**Kick-off: braking resistor for the variable-speed drive**

Our drive customers stop heavy conveyors and saws several times an hour, and the energy has to go somewhere. We need a compact braking resistor that screws to the panel beside the drive. Plan for 20,000 a year at a factory cost of EUR 22 or less.

**Electrical.** The drive fixes the resistance at 80 ohm ±5%, cold. Its DC bus reaches 780 V. The worst routine duty is a 5 s stop at full bus voltage every 3 minutes, and no outer surface may then pass 200 °C in 40 °C air. The drive trips only when the average passes 2000 W, so the resistor must carry 2000 W steadily without breaking its circuit or baring live metal. Insulation to the outside must pass 2500 V AC and show 100 megohm at 1000 V DC. Exposed metal must be earthed.

**Fit.** The mounted body may take 470 mm of length, 60 mm of width and 120 mm of height off the panel. One fitter holds it up while starting the screws, so keep it to 5 kg. Fixing is by M6 screws, reached from the front; the panel shop will drill to our drawing. The drive's two terminals are M6 studs under a cover, up to 400 mm beyond one end of the resistor, the same end for both. Each connection must bear a 35 N pull, and loose wiring must travel secured to the body.

**Surroundings.** Cabinets with dust and occasional splashes: IP54.

**Our works.** We make wirewound resistors. Our ovens stop at 200 °C, so anything fired hotter is bought out, and we have no labour to spare for fitting small screws inside the product.

The designer's answer:

**What one stop does to the wire**

At 780 V, 80 ohm takes 9.75 A and 780²/80 = 7.6 kW. A 5 s stop is 38 kJ, and one every 180 s averages 211 W. The 2000 W limit is a different case: 5 A rms, lasting, and very hot. So the wire is sized by the pulse, and everything round it by the 2000 W.

I choose FeCrAl wire, which bears 1250 °C. At 1.0 mm it has a section of 0.785 mm², and 80 ohm needs 80 × 0.785/1.42 = 44.2 m, or about 247 g. If it kept all 38 kJ it would rise 38,000/(247 × 0.46) = 335 K, which is harmless. Wire of 0.7 mm would weigh 59 g and rise about 1,400 K by the same sum. The surroundings would take some of that, but I don't want to depend on it. At 2000 W the 1 mm wire sheds 1.4 W/cm².

**One coil or two**

Bare coils in a vented box would run cooler, but dust and splashes rule them out. The wire must sit in a closed body, packed in something that conducts heat and insulates.

A single round coil is the simplest element. In the widest body allowed, 60 mm with 2.5 mm walls and 5 mm of insulation, its mean diameter is 44 mm. Then 44.2 m makes 320 turns, and at 1.45 mm pitch that is 464 mm of winding. The ends need another 120 mm, so it misses the 470 mm limit. It would also need a return conductor past the hot coil, since both terminals are at one end.

Two coils in series, one above the other, solve both. Each has 207 turns on a 33 mm cordierite tube and is 300 mm long. They join at the far end, and both leads leave at the near end. The body comes to 420 × 50 × 107 mm. Filling the whole permitted envelope would run cooler, but its volume is 1.5 times as great, and at the same density it would weigh about 6 kg.

**Getting the heat out and keeping the voltage in**

The shell is extruded 6063 aluminium with 2.5 mm side walls and floor. It weighs 0.95 kg. In steel the same shape would be 2.8 kg and the resistor 5.8 kg, over the limit. The top carries eleven grooves 2 mm wide and 6 mm deep, as deep as I'd ask of an extrusion die at that width. Air moves poorly in them, so I count none of their area.

Top and sides give 0.103 m². Anodised, they shed about 17 W/m²K, so 211 W raises them 211/(0.103 × 17) = 120 K, to about 160 °C. Bare aluminium radiates little: at about 11 W/m²K it would reach some 225 °C. So the shell is anodised.

Each winding lies 5 mm from three walls, across 2 mm of refractory cement and 3 mm of quartz sand. Vitreous enamel would also hold the turns, but it fires far above our 200 °C. Cement dries in our own ovens. Fused magnesia conducts better than sand, but the cost target favours quartz, in two grades and vibrated dense. I estimate the hottest wire at 925 °C at a steady 2000 W.

**Joints that live in hot sand**

Soft solder and screws don't belong here, so every joint that carries the current through the element is welded or brazed. Bands, link and lead tags all come from one thickness of stainless strip, 0.61 mm, which keeps buying cheap. A band is drawn tight at each end of each core, and its two ears are spot-welded together before winding, so it anchors the wire by itself. The wire's tail is welded 6 mm along the band.

The ears are swung 30° from the line between the cores. The two cores' ears then face each other 24 mm apart. A staple-shaped link bridges them at the far end; at the near end a tag goes on each, and the two poles stay about 13 mm apart. Link and tags pass through 1.5 mm mica spacers, which centre the cores while the sand goes in.

The leads are 2.5 mm² nickel-plated copper in mica and glass braid, good for 500 °C. I estimate 380 to 385 °C at the tag, too hot for silicone insulation. Each lead is crimped and silver-brazed in its tag. I design for 40 N on each lead, 80 N in all. The tag's leg lies wholly in the lead seal, 8 mm behind the end plate, and its edge presses with 40/(24 × 0.61) = 2.7 MPa on average.

**Closing the ends without screws**

Screwed covers would need tapped holes and small screws, which we can't staff. Instead each plate, 1.21 mm aluminium sheet, rests on two seats staked from the side walls and is locked by two more lips staked in front. One compound die blanks both plates; for the blind one the piercing punches come out. Behind the plates lie refractory cement seals, 18 mm deep at the leads and 8 mm at the blind end. Glazed steatite bushes keep the braid off the punched holes.

For fixing, a square-cut tube would need separate brackets. I saw the ends on a slope instead, 25 mm back at the top, so the floor itself makes feet open to a driver from the front. Four slots 6.5 mm wide take M6 screws on 397 × 30 mm, and the leads leave between them. At 470 °C, 430 K above the air, the shell grows 26e-6 × 397 × 430 = 4.4 mm against a cool panel. The slots allow 5 mm, which leaves 0.6 mm for drilling errors: our drilling drawing must hold the pitch within that, or the slots must be cut deeper. The screws also earth the shell, through lands kept free of anodising, but screws that slide as the shell grows can lose contact. So one side wall has a 6.5 mm earth hole as well, in front of the blind plate. An M6 screw and nut clamp the earth wire's lug there, straight onto a bare land inside the open end, and nothing slides. The screw's head and washer stand 5.6 mm out, which makes the width 55.6 mm, within the 60 allowed. The lug lies over a fixing screw, so it goes on after the four are tight.

**Order of assembly**

The blind plate is staked in, the shell stood on that end, and the blind seal poured and set. Meanwhile the cores are banded, wound and coated, then paired with spacers, tags and link, the leads already brazed in. The element is lowered in until the cores stand on the seal. Sand is vibrated in and the lead seal laid on it. Plate and bushes are threaded over the leads, pushed into the wet cement and staked. The unit is baked 8 h at 150 °C, and silicone resin is run into the gaps. The bought M6 ring lugs go on last: a 12 mm ring won't pass a 4.6 mm bush, and its PVC sleeve wouldn't bear the bake. A doubled rubber band ties the looped leads to the shell; it comes off before mounting.

**Check against the memo**

- Resistance 80 ohm ±5%: 80.0 ohm by calculation, but without the scatter of wire and cores. Our orders for both must keep the two together within 76 to 84 ohm; every element is measured before it is potted.
- Routine duty, 200 °C: to be tested. I estimate 160 °C on average, with the middle hotter.
- Steady 2000 W: to be tested. The wire has margin, but I estimate the shell at up to 470 °C in free air, which softens 6063. That can burn a hand or char a cable. There is no thermal switch inside, and one that kept the shell cooler would cut off a load that the memo wants carried. So each side of the shell carries an engraved hot-surface mark, 30 mm high; the grooved top has no room for one. Our drilling drawing must still get the distance that cables and the drive must keep, taken from the 2000 W test.
- 2500 V AC and 100 megohm: to be tested. The wire is 5 mm from the shell as drawn, and 4.4 mm if the spacers' and cores' play all goes one way.
- Earthing: to be tested. The shell depends on its earth wire, backed by the fixing screws with spring washers, and the end plates on their stakes. Our drilling drawing asks the panel shop for a separate wire from the earth hole to the cabinet's earth, nickel-plated and glass-braided like the leads, with an uninsulated M6 ring lug, and for a stainless M6 screw with plain washers, spring washer and nut. The 2000 W test must show that the nut stays tight on a wall that has softened.
- Body size: met, 420 × 50 × 107 mm, and 55.6 mm wide over the earth screw, in the 470 × 60 × 120 mm allowed.
- Mass: met, 4.02 kg of the 5 kg allowed.
- M6 screws from the front: met, by four 6.5 mm slots in the open feet.
- M6 studs 400 mm away: met; the lugs reach about 460 mm beyond the foot.
- 35 N pull: to be tested; designed for 40 N.
- Wiring tied for transport: met; the doubled rubber band presses both leads to the side wall.
- IP54: missed on dust, to be tested for splashes, and the weakest point. The hot shell draws up to about 0.3 mm a side away from the cement, so this is a splash seal at best. The resin round the plates must give way to a springy packing that follows the shell, laid behind them where the cement leaves it room; which one bears the heat and the wet cement has to be tested. Silicone resin won't last at some 380 °C round the leads either, so the gaps at the bushes need a heatproof packing too.
- EUR 22: not costed; that must be done for 20,000 a year before release. Quartz sand, the single strip thickness, the shared die and the screwless ends serve it.
- Ovens and labour: met; we bake at 150 °C, and our ovens reach 200 °C. Only the ceramics are fired hotter, and they are bought out. No small screws.

**Too hot and open to dust**

The model that follows still lacks the springy packing and the heatproof packing at the bushes. Both hold up its release, as do the costing and the distance on the drilling drawing.

design.py (build123d, millimetres) builds the pieces and their assembly, and ends with product, the parts list, where each made piece names the folder of its shop programs. Its other words: bodies: what moves as one, the first standing still; joins: how the copies of a body hold; flexible: thin and springy; order: each copy with the way it comes from, and how far; stands: false if it is held, hung or bolted down; mounted: what a wall, door or bench holds; set: formed after fitting; part_of: the larger machine; in_place: wound, tied or threaded where it sits; yearly: how many are made in a year; spec: the ratings, loads, sizes and flows of such a product; tools: tool points with their payload; harnesses: wires and cables with their ends, holds and runs, cut to length.

FILE: design.py
"""Aluminium-shell braking resistor, 2000 W, 80 ohm: two wirewound cores in series, packed in sand."""
from math import pi, radians, sin, sqrt, tan

from build123d import *


# Shell: an extruded tube with sloping ends
LENGTH, WIDTH, HEIGHT, SETBACK = 420, 50, 107, 25
WALL, EDGE_R = 2.5, 0.5
GROOVES, GROOVE_PITCH, GROOVE_W, GROOVE_DEPTH = 11, 3.7, 2, 6
SLOT_W, SLOT_DEPTH, SLOT_SPACING = 6.5, 17, 30  # for M6 screws, which earth the shell through bare lands
SCREW_PITCH = LENGTH - 23  # the washers lie wholly on the feet, and the slots' ends leave the hot shell 5 to grow
EARTH_X, EARTH_Z, EARTH_HOLE = -196, 24, 6.5  # for the earth wire's M6 screw, through one side wall at the blind end; bare land inside
MARK_X, MARK_R, MARK_LINE, MARK_DEPTH = -60, 20, 1.5, 0.3  # hot-surface mark on each side, clear of the looped leads
STAKE_OUT, STAKE_LONG, STAKE_W = 1.2, 1.2, 50  # a lip staked up from each side wall in front of each plate
ROOM_W, ROOM_H = WIDTH - 2 * WALL, HEIGHT - GROOVE_DEPTH - 2 * WALL
ROOM_Z = WALL + ROOM_H / 2

# End plates, bushes and seals
PLATE_X, PLATE_R, PLATE_PLAY = 185, 1, 0.3  # outer face, corner, play a side
PLATE_W, PLATE_H = ROOM_W - 2 * PLATE_PLAY, ROOM_H - 2 * PLATE_PLAY
BUSH_SPACING = 48
BUSH_D, BUSH_PROUD, BUSH_BORE, BUSH_NOSE_R, BUSH_CHAMFER = 8, 5, 4.6, 0.8, 0.4
PLATE_T, BUSH_HOLE, FLANGE_D, FLANGE_T, LEAD_SEAL_T, BLIND_SEAL_T = 1.21, 8.7, 12, 2.5, 18, 8
SEAL_X = PLATE_X - PLATE_T
SAND_FROM, SAND_TO = BLIND_SEAL_T - SEAL_X, SEAL_X - LEAD_SEAL_T

# Element: each winding lies 5 from three walls, so that its heat has only 2 of cement and 3 of sand to cross
CORE_D, CORE_BORE, CORE_L, CORE_SPACING = 33, 17, 334, 51  # the thick wall leads heat round from the side that faces the other core
CORE_X = SAND_FROM + CORE_L / 2  # the cores stand on the blind seal
STRIP_T, STRIP_R, BAND_W, BEND_R = 0.61, 0.5, 8, 0.8  # one stainless strip for bands, link and tags
BAND_BITE, KNEE_R = 0.4, 1.5  # the band is rolled this much under the core; its knees give as the ears are pinched shut, and take up 1% of scatter
BAND_R = (CORE_D - BAND_BITE) / 2
WIRE_D, TURNS, WIRE_PITCH, RESISTIVITY = 1, 207, 1.45, 1.42  # bright 0Cr25Al5, ohm mm2/m
COIL_R, COIL_L, COAT_T = (CORE_D + WIRE_D) / 2, TURNS * WIRE_PITCH, 3
OHMS = 2 * TURNS * 2 * pi * COIL_R / 1000 * RESISTIVITY / (pi * WIRE_D**2 / 4)  # 80.0
TAIL_R, TAIL_LAP, WELD_SINK = 2.5, 6, 0.03  # each end runs off on a tangent, turns, and is welded along the band
TAIL_OUT = sqrt((BAND_R + STRIP_T + WIRE_D / 2 - WELD_SINK) ** 2 - COIL_R**2)
BAND_X = COIL_L / 2 + TAIL_R + BAND_W / 2  # from the core's middle
EAR_TO, EAR_GAP, EAR_SWING = 26, 0.04, 30  # so swung, the two cores' ears stand face to face, far enough apart for the full voltage
EAR_FACE = EAR_GAP / 2 + STRIP_T
SPACER_T, SPACER_PLAY, SPACER_RELIEF, SPACER_PAD, KEY_W, KEY_TO = 1.5, 0.3, 2.3, 8, 5, 27
SPACER_X = BAND_X + (BAND_W + SPACER_T) / 2
TONGUE_W, TONGUE_L = 7, BAND_W + SPACER_T  # link and tags reach through the spacers' keyways to the ears
LINK_SPAN = CORE_SPACING * sin(radians(EAR_SWING)) - 2 * EAR_FACE
TAG_FROM, TAG_REACH, TAG_LEG, SHOULDER = 17.5, 32, 7, 4  # from the bush's axis to the tongue; length; the leg with the barrel
TAG_TO, TAG_X = TAG_FROM + TONGUE_W, CORE_X + BAND_X - BAND_W / 2
TAG_OFF = (CORE_SPACING - BUSH_SPACING) / 2 * sin(radians(EAR_SWING)) + EAR_FACE + STRIP_T / 2
BARREL_R, BARREL_CURL = 1.15, 300  # takes a 2.5 mm2 conductor; it lies wholly in the lead seal, 27 beyond the last turn
BARREL_OFF = BARREL_R + STRIP_T / 2

# Insulated ring lugs, size RV2-6, for an M6 stud (hole 6.4)
RING_D, RING_HOLE, RING_AT, LUG_T, LUG_NECK, LUG_BARREL_D = 12, 6.4, 21.6, 0.8, 5, 4
SLEEVE_D, SLEEVE_NOSE_D, SLEEVE_BORE, SLEEVE_L, FUNNEL_FROM, FUNNEL_TO = 6.5, 5.6, 4.5, 11, 4.5, 6
LUG_MOUTHS, LUG_RISE = [(176, -29.5, 32.5), (181, -31.5, 25.5)], 18

# Two like leads of 2.5 mm2 nickel-plated copper in mica and glass braid, looped against the side for shipping; pairs are upper, lower
LEAD_D, LEAD_CUT = 4, 490  # stripped 8 for the tag and 5 for the lug
BARE, POTTED = 1, 3  # from the tag's barrel to the braid, and to the middle of the cement's grip on it
NOSE_X = PLATE_X + BUSH_PROUD
INSIDE_L = round(NOSE_X - TAG_X - TAG_REACH)  # from the tag's barrel to the bush's nose
LEAD_L = LEAD_CUT - TAG_LEG - INSIDE_L - SLEEVE_L  # from there to the lug's sleeve
BOW_L, END_L = (124, 128), (49.5, 53.5)  # from the nose to the rubber band, and from there to the sleeve; the loop takes the rest
BOWS = [[(200, -3, 73), (207, -12, 70), (207, -25, 67), (195, -36, 66), (165, -33, 69)],  # clear of the wall's sawn edge
        [(200, -3, 27), (208, -12, 31), (209, -25, 38), (198, -35, 46), (168, -34, 57)]]
LOOPS = [[(78, -28, 91), (32, -28, 82), (9, -28, 50), (24, -28, 19), (78, -28, 9)],
         [(79, -29, 83), (32, -33, 77), (8, -35, 47), (27, -34, 17), (79, -30, 6)]]

# Rubber band: it presses the leads side by side on the wall, where they go out into the loop and where they come back
ELASTIC_X, ELASTIC_T, ELASTIC_SPREAD = 127, 1.4, 7  # its section as stretched; its two turns part toward the foot
LEAD_Y = -(WIDTH + LEAD_D) / 2
OUT_Z, OUT_RISE, BACK_Z, BACK_RISE = (76, 70), (19, 22), (14.5, 9.5), (13, 11)
BACK_X = ELASTIC_X + (ELASTIC_SPREAD - ELASTIC_T / 2) / 2  # under the turn next to the lugs

SHELL = Pos(Z=ELASTIC_T)  # as shipped, it lies on the rubber band
# The inner pieces are drawn with z along the shell and y upward, about the middle of its room.
ROOM = SHELL * Pos(Z=ROOM_Z) * Location(Plane.YZ)
CORE_AXES, BUSH_AXES = ([Rot(Z=turn) * Pos(Y=-spacing / 2) * Rot(Z=EAR_SWING) for turn in (180, 0)]  # upper, lower; y points along the ears
                        for spacing in (CORE_SPACING, BUSH_SPACING))
CORES = [axis * Pos(Z=CORE_X) for axis in CORE_AXES]
BANDS = [core * Pos(Z=end * BAND_X) for end in (1, -1) for core in CORES]
TAGS = [axis * Pos(-TAG_OFF, 0, TAG_X) for axis in BUSH_AXES]
LINK = Pos(Z=CORE_X - SPACER_X - SPACER_T / 2) * Rot(Z=EAR_SWING)
SPACERS = [Pos(Z=CORE_X + end * SPACER_X) for end in (1, -1)]
BUSHES = [axis * Pos(Z=SEAL_X) for axis in BUSH_AXES]
LUGS = [SHELL * Pos(mouth) * Rot(Y=-LUG_RISE) * Rot(X=90) for mouth in LUG_MOUTHS]


def shell_section():
    with BuildSketch() as section:
        Rectangle(WIDTH, HEIGHT, align=(Align.CENTER, Align.MIN))
        with Locations((0, ROOM_Z)):
            Rectangle(ROOM_W, ROOM_H, mode=Mode.SUBTRACT)
        with Locations((0, HEIGHT - GROOVE_DEPTH / 2)), GridLocations(GROOVE_PITCH, 0, GROOVES, 1):
            Rectangle(GROOVE_W, GROOVE_DEPTH, mode=Mode.SUBTRACT)
        fillet(section.vertices(), EDGE_R)
    return section.sketch


def wedges(x, long, deep):
    """One on each side wall at each end: lips that stand into the room, or the notches that their metal comes from."""
    with BuildPart() as four:
        with BuildSketch(Plane.XY.offset(ROOM_Z)):
            with Locations((x, ROOM_W / 2)):
                Polygon((0, 0), (long, 0), (0, deep), align=None)
            mirror(about=Plane.XZ)
            mirror(about=Plane.YZ)
        extrude(amount=STAKE_W / 2, both=True)
    return four.part


def seats():
    return wedges(SEAL_X, -STAKE_LONG, -STAKE_OUT)


def make_shell(staked=True):
    foot, top = LENGTH / 2, LENGTH / 2 - SETBACK
    with BuildPart() as shell:
        with BuildSketch(Plane.YZ):
            add(shell_section())
        extrude(amount=foot, both=True)
        with BuildSketch(Plane.XZ):
            Polygon((-foot, 0), (foot, 0), (top, HEIGHT), (-top, HEIGHT), align=None)
        extrude(amount=WIDTH, both=True, mode=Mode.INTERSECT)
        with BuildSketch(), GridLocations(LENGTH, SLOT_SPACING, 2, 2):
            SlotOverall(2 * SLOT_DEPTH, SLOT_W)
        extrude(amount=WALL, mode=Mode.SUBTRACT)
        with BuildSketch(Plane.XZ), Locations((EARTH_X, EARTH_Z)):
            Circle(EARTH_HOLE / 2)
        extrude(amount=-WIDTH, mode=Mode.SUBTRACT)
        for side in (1, -1):
            with BuildSketch(Plane.XZ.offset(side * WIDTH / 2)), Locations((MARK_X, ROOM_Z)):
                add(hot_mark())
            extrude(amount=-side * MARK_DEPTH, mode=Mode.SUBTRACT)
        if staked:  # the punch sinks a notch, and its metal rises as a lip; each plate is held between seats and stakes
            add([seats(), wedges(PLATE_X, STAKE_LONG, -STAKE_OUT)])
            for x in (SEAL_X, PLATE_X + STAKE_LONG):
                add(wedges(x, STAKE_LONG, STAKE_OUT), mode=Mode.SUBTRACT)
    return shell.part


def hot_mark():
    """The sign for a hot surface: a triangle with three waves over a line."""
    wave = [(MARK_LINE / 2 * sin(pi * step / 4), step - 2 * MARK_LINE) for step in range(9)]
    with BuildSketch() as mark:
        for r, mode in ((MARK_R, Mode.ADD), (MARK_R - 2 * MARK_LINE, Mode.SUBTRACT)):
            Polygon((0, r), (-r * sqrt(0.75), -r / 2), (r * sqrt(0.75), -r / 2), align=None, mode=mode)
        with Locations((0, -3.5 * MARK_LINE)):
            Rectangle(14, MARK_LINE)
        with GridLocations(4, 0, 3, 1):
            Polygon(*[(x - MARK_LINE / 2, y) for x, y in wave], *[(x + MARK_LINE / 2, y) for x, y in reversed(wave)], align=None)
    return mark.sketch


def make_blind_plate():
    with BuildPart() as plate:
        with BuildSketch():
            RectangleRounded(PLATE_W, PLATE_H, PLATE_R)
        extrude(amount=PLATE_T)
    return plate.part


def make_lead_plate():
    with BuildPart() as plate:
        add(make_blind_plate())
        with Locations(*BUSH_AXES):
            Hole(BUSH_HOLE / 2)
    return plate.part


def make_bush():
    with BuildPart() as bush:
        Cylinder(FLANGE_D / 2, FLANGE_T, align=(Align.CENTER, Align.CENTER, Align.MAX))
        Cylinder(BUSH_D / 2, PLATE_T + BUSH_PROUD, align=(Align.CENTER, Align.CENTER, Align.MIN))
        fillet(bush.edges().sort_by(Axis.Z)[-1], BUSH_NOSE_R)
        Hole(BUSH_BORE / 2)
        chamfer(bush.edges(Select.LAST).filter_by(GeomType.CIRCLE), BUSH_CHAMFER)
    return bush.part


def make_core():
    with BuildPart() as core:
        Cylinder(CORE_D / 2, CORE_L)
        Hole(CORE_BORE / 2)
    return core.part


def make_winding():  # one spaced layer of wire, its turns drawn as the room that they fill
    with BuildPart() as winding:
        Cylinder(COIL_R + WIRE_D / 2, COIL_L + WIRE_D)
        Hole(CORE_D / 2)
        for end in (1, -1):
            with BuildLine(Plane.XZ.offset(COIL_R)) as tail:
                turn = JernArc((end * (TAIL_OUT - TAIL_R), end * COIL_L / 2), (end, 0), TAIL_R, 90)
                PolarLine(turn @ 1, TAIL_LAP, direction=turn % 1)
            with BuildSketch(Plane(tail.wire() @ 0, z_dir=tail.wire() % 0)):
                Circle(WIRE_D / 2)
            sweep(path=tail.wire())
    return winding.part


def make_coat():  # cement between and over the turns, from band to band: it keeps their pitch, and the sand off the wire
    with BuildPart() as coat:
        Cylinder(CORE_D / 2 + COAT_T, 2 * BAND_X - BAND_W)
        Hole(CORE_D / 2)
        add(make_winding(), mode=Mode.SUBTRACT)
    return coat.part


def make_band(slit=True):  # a strap that is drawn tight on the core, its ears spot-welded to each other before the wire goes on
    with BuildPart() as band:
        for out, mode in ((STRIP_T, Mode.ADD), (0, Mode.SUBTRACT)):
            with BuildSketch() as outline:
                Circle(BAND_R + out)
                if out or slit:
                    Rectangle(EAR_GAP + 2 * out, EAR_TO, align=(Align.CENTER, Align.MIN))
                    fillet(outline.vertices().group_by(Axis.Y)[-2], KNEE_R + STRIP_T - out)
            extrude(amount=BAND_W / 2, both=True, mode=mode)
    return band.part


def make_link():  # a staple that puts the two windings in series; its bridge keeps the far spacer against the bands
    with BuildPart() as link:
        for out, mode in ((STRIP_T, Mode.ADD), (0, Mode.SUBTRACT)):
            with BuildSketch(Plane.XZ) as outline:
                with Locations((0, TONGUE_L)):
                    Rectangle(LINK_SPAN - 2 * (STRIP_T - out), TONGUE_L + out, align=(Align.CENTER, Align.MAX))
                fillet(outline.vertices().group_by(Axis.Y)[0], BEND_R + out)
            extrude(amount=TONGUE_W / 2, both=True, mode=mode)
    return link.part


def make_lead_tag():  # a flag terminal whose shoulder keeps the near spacer against the bands; the barrel is drawn before crimping
    leg = TAG_REACH - TAG_LEG
    with BuildPart() as tag:
        with BuildSketch(Plane.YZ) as flat:
            Polygon((TAG_FROM, 0), (TAG_TO, 0), (TAG_TO, TAG_REACH), (0, TAG_REACH), (0, leg), (TAG_FROM, leg), align=None)
            with Locations((TAG_TO, TONGUE_L)):
                Rectangle(SHOULDER, SHOULDER, align=Align.MIN)
            fillet([corner for corner in flat.vertices() if min(corner.X, corner.Y) > STRIP_R], STRIP_R)
        extrude(amount=STRIP_T / 2, both=True)
        with BuildSketch(Plane.XZ), Locations((0, leg)):
            Rectangle(STRIP_T, TAG_LEG, align=(Align.CENTER, Align.MIN))
        revolve(axis=Axis((BARREL_OFF, 0, 0), (0, 0, 1)), revolution_arc=BARREL_CURL)
    return tag.part


def make_spacer(play=SPACER_PLAY):  # centres the cores on four corner pads, 10 from the bands; sand and seats pass between the pads
    with BuildPart() as spacer:
        with BuildSketch() as outline:
            Rectangle(ROOM_W - 2 * SPACER_RELIEF, ROOM_H - 2 * SPACER_RELIEF)
            with GridLocations(ROOM_W - 2 * play - SPACER_PAD, ROOM_H - 2 * play - SPACER_PAD, 2, 2):
                Rectangle(SPACER_PAD, SPACER_PAD)
            fillet(outline.vertices(), EDGE_R)
            with Locations(*CORE_AXES):
                Circle(CORE_D / 2 + play, mode=Mode.SUBTRACT)
                SlotCenterPoint((0, KEY_TO / 2), (0, KEY_TO - KEY_W / 2), KEY_W, mode=Mode.SUBTRACT)
        extrude(amount=SPACER_T / 2, both=True)
    return spacer.part


def layer(start, end):
    """The shell's room between two levels."""
    with BuildPart() as room:
        with BuildSketch(Plane.XY.offset(start)):
            RectangleRounded(ROOM_W, ROOM_H, EDGE_R)
        extrude(amount=end - start)
        add(ROOM.inverse() * SHELL * seats(), mode=Mode.SUBTRACT)
    return room.part


def make_blind_seal():
    return layer(-SEAL_X, SAND_FROM)


def make_lead_seal():  # sets round the tags' legs and barrels, the leads and the bushes' flanges, and takes a pull on the leads
    with BuildPart() as seal:
        add(layer(SAND_TO, SEAL_X))
        with Locations(*BUSHES):
            Hole(FLANGE_D / 2, FLANGE_T)
        with Locations(*TAGS):
            add(make_lead_tag(), mode=Mode.SUBTRACT)
            for radius, z in ((BARREL_OFF, TAG_REACH - TAG_LEG), (LEAD_D / 2, TAG_REACH)):
                with Locations((BARREL_OFF, 0, z)):
                    Cylinder(radius, LEAD_SEAL_T, align=(Align.CENTER, Align.CENTER, Align.MIN), mode=Mode.SUBTRACT)
    return seal.part


def make_filler():  # the room that the element leaves between the seals; no grain enters the spacers' play or the bands' slits
    with BuildPart() as sand:
        add(layer(SAND_FROM, SAND_TO))
        for piece, places in ((make_core(), CORES), (make_winding(), CORES), (make_coat(), CORES), (make_band(slit=False), BANDS),
                              (make_link(), [LINK]), (make_lead_tag(), TAGS), (make_spacer(play=0), SPACERS)):
            with Locations(*places):
                add(piece, mode=Mode.SUBTRACT)
    return sand.part


def make_ring_lug():  # x runs from the sleeve's mouth to the ring
    with BuildPart() as lug:
        with BuildSketch():
            with Locations((SLEEVE_L, 0)):
                Rectangle(RING_AT - SLEEVE_L, LUG_NECK, align=(Align.MIN, Align.CENTER))
            with Locations((RING_AT, 0)):
                Circle(RING_D / 2)
                Circle(RING_HOLE / 2, mode=Mode.SUBTRACT)
        extrude(amount=LUG_T / 2, both=True)
        with BuildSketch(Plane.YZ.offset(FUNNEL_TO)):
            Circle(LUG_BARREL_D / 2)
            Circle(BARREL_R, mode=Mode.SUBTRACT)
        extrude(amount=SLEEVE_L - FUNNEL_TO)
    return lug.part


def make_lug_sleeve():
    with BuildPart() as sleeve:
        with BuildSketch():
            Polygon((0, SLEEVE_BORE / 2), (FUNNEL_FROM, SLEEVE_BORE / 2), (FUNNEL_TO, LUG_BARREL_D / 2), (SLEEVE_L, LUG_BARREL_D / 2),
                    (SLEEVE_L, SLEEVE_NOSE_D / 2), (FUNNEL_TO, SLEEVE_NOSE_D / 2), (FUNNEL_FROM, SLEEVE_D / 2), (0, SLEEVE_D / 2), align=None)
        revolve(axis=Axis.X)
    return sleeve.part


def make_rubber_band():  # doubled round shell and leads for shipping, and taken off before use; its turns are drawn as one where they touch
    side, over, meet = WIDTH / 2, LEAD_Y - LEAD_D / 2, min(OUT_Z)
    with BuildPart() as elastic:
        with BuildSketch(Plane.YZ):
            held = Polygon((-side, 0), (side, 0), (side, HEIGHT), (-side, HEIGHT),
                           (over, max(OUT_Z) + LEAD_D / 2), (over, min(BACK_Z) - LEAD_D / 2), align=None)
            offset(amount=ELASTIC_T)
            add(held, mode=Mode.SUBTRACT)
        extrude(amount=ELASTIC_SPREAD, both=True)
        with BuildSketch(Plane.XZ):
            turn = [((ELASTIC_SPREAD - ELASTIC_T) / 2, -ELASTIC_T), (0, meet), (0, HEIGHT + ELASTIC_T)]
            Polygon(*[(x + ELASTIC_T, z) for x, z in turn], *reversed(turn), align=None)
            mirror(about=Plane.YZ)
        extrude(amount=WIDTH, both=True, mode=Mode.INTERSECT)
    return elastic.part


def lead(n, net):
    """From the tag's barrel through cement and bush, twice under the rubber band, into the lug's barrel."""
    tag, lug, elastic = f"Lead tag-{n + 1}", f"Ring lug-{n + 1}", "Rubber band-1"
    barrel, potted = ((ROOM * TAGS[n] * Pos(BARREL_OFF, 0, TAG_REACH + z)).position for z in (0, POTTED))
    nose = (ROOM * BUSH_AXES[n] * Pos(Z=NOSE_X)).position
    bow, loop = ([SHELL.position + at for at in points[n]] for points in (BOWS, LOOPS))
    banded = {name: {"by": elastic, "at": SHELL.position + (x, LEAD_Y, z[n]), "along": (way, 0, tan(radians(rise[n]))), "after": elastic}
              for name, x, z, way, rise in (("out", ELASTIC_X, OUT_Z, -1, OUT_RISE), ("back", BACK_X, BACK_Z, 1, BACK_RISE))}
    return {"name": f"Lead {net}", "after": tag,
            "ends": {"tag": {"on": tag, "by": "solder", "at": barrel, "out": LEAD_END},  # crimped, then silver-brazed by torch: soft solder would melt
                     "lug": {"on": lug, "drawn": lug, "by": "ring M6", "at": (LUGS[n] * Pos(X=FUNNEL_TO)).position, "out": -LUGS[n].x_axis.direction,
                             "after": lug, "fitted_in_place": True}},  # crimped on after threading: the ring would not pass the bush
            "holds": {"seal": {"by": "Lead seal-1", "at": potted, "along": LEAD_END, "after": "Lead seal-1"}, **banded},
            "runs": [["tag", POTTED - BARE, "seal", INSIDE_L - POTTED + BOW_L[n], nose, *bow,
                      "out", LEAD_L - BOW_L[n] - END_L[n], *loop, "back", END_L[n] + FUNNEL_TO, "lug"]],
            "cables": [{"kind": LEAD, "d": LEAD_D, "from": "tag", "to": "lug", "cores": [[net, "1", "1", "white", AMPS]]}]}


if __name__ == "__main__":
    bush, core, winding, coat, band = make_bush(), make_core(), make_winding(), make_coat(), make_band()
    tag, spacer, ring_lug, lug_sleeve = make_lead_tag(), make_spacer(), make_ring_lug(), make_lug_sleeve()
    assembly = Compound(children=[
        SHELL * make_shell(),  # Shell-1
        ROOM * Pos(Z=SEAL_X) * make_lead_plate(),  # Lead plate-1
        ROOM * Pos(Z=-PLATE_X) * make_blind_plate(),  # Blind plate-1
        *[ROOM * place * bush for place in BUSHES],  # Bush
        *[ROOM * place * core for place in CORES],  # Core
        *[ROOM * place * winding for place in CORES],  # Winding
        *[ROOM * place * coat for place in CORES],  # Coat
        *[ROOM * place * band for place in BANDS],  # Band
        ROOM * LINK * make_link(),  # Link-1
        *[ROOM * place * tag for place in TAGS],  # Lead tag
        *[ROOM * place * spacer for place in SPACERS],  # Spacer
        ROOM * make_lead_seal(),  # Lead seal-1
        ROOM * make_filler(),  # Filler-1
        ROOM * make_blind_seal(),  # Blind seal-1
        *[place * ring_lug for place in LUGS],  # Ring lug
        *[place * lug_sleeve for place in LUGS],  # Lug sleeve
        SHELL * Pos(X=ELASTIC_X) * make_rubber_band(),  # Rubber band-1
    ])

LUG = "insulated ring terminal RV2-6 (2.5 mm2, M6)"  # in use it lies under the drive's terminal cover, away from the heat; its sleeve only supports the lead
LEAD = "1x2.5 white mica-glass lead, nickel-plated copper, 1000 V, 500 C"
WATTS, AMPS, LEAD_END, BLIND_END = 2000, 5, [1, 0, 0], [-1, 0, 0]
product = {
    "name": f"Aluminium-shell braking resistor {WATTS} W {OHMS:.0f} ohm",
    "yearly": 20000,
    "part_of": "variable-speed drive",
    "pieces": {
        "Shell": {"folder": "shell", "material": "aluminium 6063-T6", "finish": "anodised aluminium", "set": True},
        "Lead plate": {"folder": "lead_plate", "material": "aluminium 5052-H32", "finish": "aluminium"},
        "Blind plate": {"folder": "blind_plate", "material": "aluminium 5052-H32", "finish": "aluminium"},
        "Bush": {"folder": "bush", "material": "ceramic steatite", "finish": "white ceramic"},
        "Core": {"folder": "core", "material": "ceramic C410", "finish": "#e6dcc4 ceramic"},
        "Winding": {"folder": "winding", "material": "kanthal FeCrAl", "finish": "steel", "flexible": True},  # 22 m of 1 mm wire
        "Coat": {"folder": "coat", "material": "cement", "finish": "#dedcd4 cement"},
        "Band": {"folder": "band", "material": "stainless steel 304", "finish": "stainless steel", "flexible": True},  # a thin strap
        "Link": {"folder": "link", "material": "stainless steel 304", "finish": "stainless steel"},
        "Lead tag": {"folder": "lead_tag", "material": "stainless steel 304", "finish": "stainless steel"},
        "Spacer": {"folder": "spacer", "material": "mica sheet", "finish": "#b9ab8a mica"},  # phlogopite, for 700 C
        "Lead seal": {"folder": "lead_seal", "material": "cement", "finish": "#dedcd4 cement"},
        "Filler": {"folder": "filler", "material": "quartz sand", "finish": "#e4d8b8 sand"},
        "Blind seal": {"folder": "blind_seal", "material": "cement", "finish": "#dedcd4 cement"},
        "Ring lug": {"bought": LUG, "material": "copper", "finish": "tin"},
        "Lug sleeve": {"bought": LUG, "material": "PVC", "finish": "#2f42c8 plastic"},
        "Rubber band": {"bought": "rubber band 150 x 2 x 2, for shipping only", "material": "rubber NR", "finish": "#d8d6cc rubber"},
    },
    "bodies": {"body": ["Shell-1"]},
    "joins": [
        *[[f"Band-{n}", f"Core-{pole}", "clamp"] for pole in (1, 2) for n in (pole, pole + 2)],  # each held shut by the weld between its own ears
        *[[f"Winding-{pole}", f"Band-{n}", "weld"] for pole in (1, 2) for n in (pole, pole + 2)],  # the tails, with both electrodes from outside
        *[[f"Lead tag-{pole}", f"Band-{pole}", "weld"] for pole in (1, 2)],  # spot welds on the shut ears
        *[["Link-1", f"Band-{n}", "weld"] for n in (3, 4)],  # spot welds on the shut ears
        *[["Shell-1", plate, "stake"] for plate in ("Lead plate-1", "Blind plate-1")],
        *[[f"Coat-{n}", f"{piece}-{n}", "glue"] for piece in ("Core", "Winding") for n in (1, 2)],
        *[["Lead seal-1", other, "glue"] for other in ("Shell-1", "Lead plate-1", "Bush-1", "Bush-2", "Lead tag-1", "Lead tag-2")],
        *[["Blind seal-1", other, "glue"] for other in ("Shell-1", "Blind plate-1")],
        ["Filler-1", "Shell-1", "glue"],
        *[["Filler-1", f"{piece}-{n}", "glue"] for piece in ("Core", "Coat", "Spacer") for n in (1, 2)],
        *[[f"Lug sleeve-{n}", f"Ring lug-{n}", "crimp"] for n in (1, 2)],
        ["Rubber band-1", "Shell-1", "tie"],  # twice round, stretched to double its length
    ],
    # The leads go to the drive's DC+ and brake terminals, either way round; the shell is earthed through a wire of its own, and through its fixing screws too
    "harnesses": [lead(n, net) for n, net in enumerate(("DC+", "BR"))],
    "order": [
        {"put": ["Shell-1"]},
        {"put": ["Blind plate-1"], "from": BLIND_END, "travel": 40},  # on its seats, and staked
        {"put": ["Blind seal-1"], "in_place": "poured"},  # from here on the shell stands on its blind end
        {"group": "element", "steps": [
            {"put": ["Core-1", "Core-2"]},  # each is banded, wound and coated alone, and paired by the spacers
            {"put": ["Band-1", "Band-2"], "from": LEAD_END, "travel": 20},  # slid on open, drawn tight and welded shut
            {"put": ["Band-3", "Band-4"], "from": BLIND_END, "travel": 20},  # likewise
            {"put": ["Winding-1", "Winding-2"], "in_place": "wound"},
            {"put": ["Coat-1", "Coat-2"], "in_place": "poured"},
            {"put": ["Spacer-1"], "from": LEAD_END, "travel": 15},
            {"put": ["Lead tag-1", "Lead tag-2"], "from": LEAD_END, "travel": 20},  # their leads already brazed in
            {"put": ["Spacer-2"], "from": BLIND_END, "travel": 15},
            {"put": ["Link-1"], "from": BLIND_END, "travel": 20}]},
        {"put": ["@element"], "from": LEAD_END, "travel": LENGTH},  # lowered until the cores stand on the set blind seal
        *[{"put": [copy], "in_place": "poured"} for copy in ("Filler-1", "Lead seal-1")],  # through the open lead end
        {"group": "lead end", "steps": [
            {"put": ["Lead plate-1"]},
            {"put": ["Bush-1", "Bush-2"], "from": BLIND_END, "travel": 12}]},
        # Threaded over the leads, pushed into the wet cement down to the seats, and staked; then the unit is baked dry, and both ends are sealed with resin
        {"put": ["@lead end"], "from": LEAD_END, "travel": 40},
        *[{"put": [f"Ring lug-{n}", f"Lug sleeve-{n}"], "from": [0, -1, 0], "travel": 20} for n in (1, 2)],  # crimped on after the bake
        {"put": ["Rubber band-1"], "in_place": "wound"},  # after the last test, over the looped leads
    ],
    "stands": False,
    "mounted": ["Shell-1"],
    "spec": {"size": [LENGTH, None, HEIGHT], "grams": 4020,
             "volts": 780, "amps": AMPS, "watts": WATTS, "watts_lost": WATTS,  # pulses from the DC bus; amps are rms
             "ka": 0.01,  # what it lets through if the brake transistor shorts; fuse and overload trip are the drive's
             "cooling": "AN", "ip": 54, "hot": {"Winding-1": 925, "Winding-2": 925},  # the wire's hottest spot at a steady 2000 W, in graded sand of 0.6 W/mK; it bears 1250
             "loads": [{"on": "Lead seal-1", "newtons": 80, "way": LEAD_END}],  # 40 N on each lead
             "swap": {"pull": [0, 0, 1], "grip": "Shell-1", "release": "the earth wire's M6 screw, then four M6 screws", "live": False, "tools": True},
             "mates": [["Ring lug-1", "lug M6"], ["Ring lug-2", "lug M6"], ["Shell-1", "earth wire, lug M6 with screw, washers and nut"],
                       ["Shell-1", f"panel, four M6 screws on {SCREW_PITCH} x {SLOT_SPACING}"]]},
}
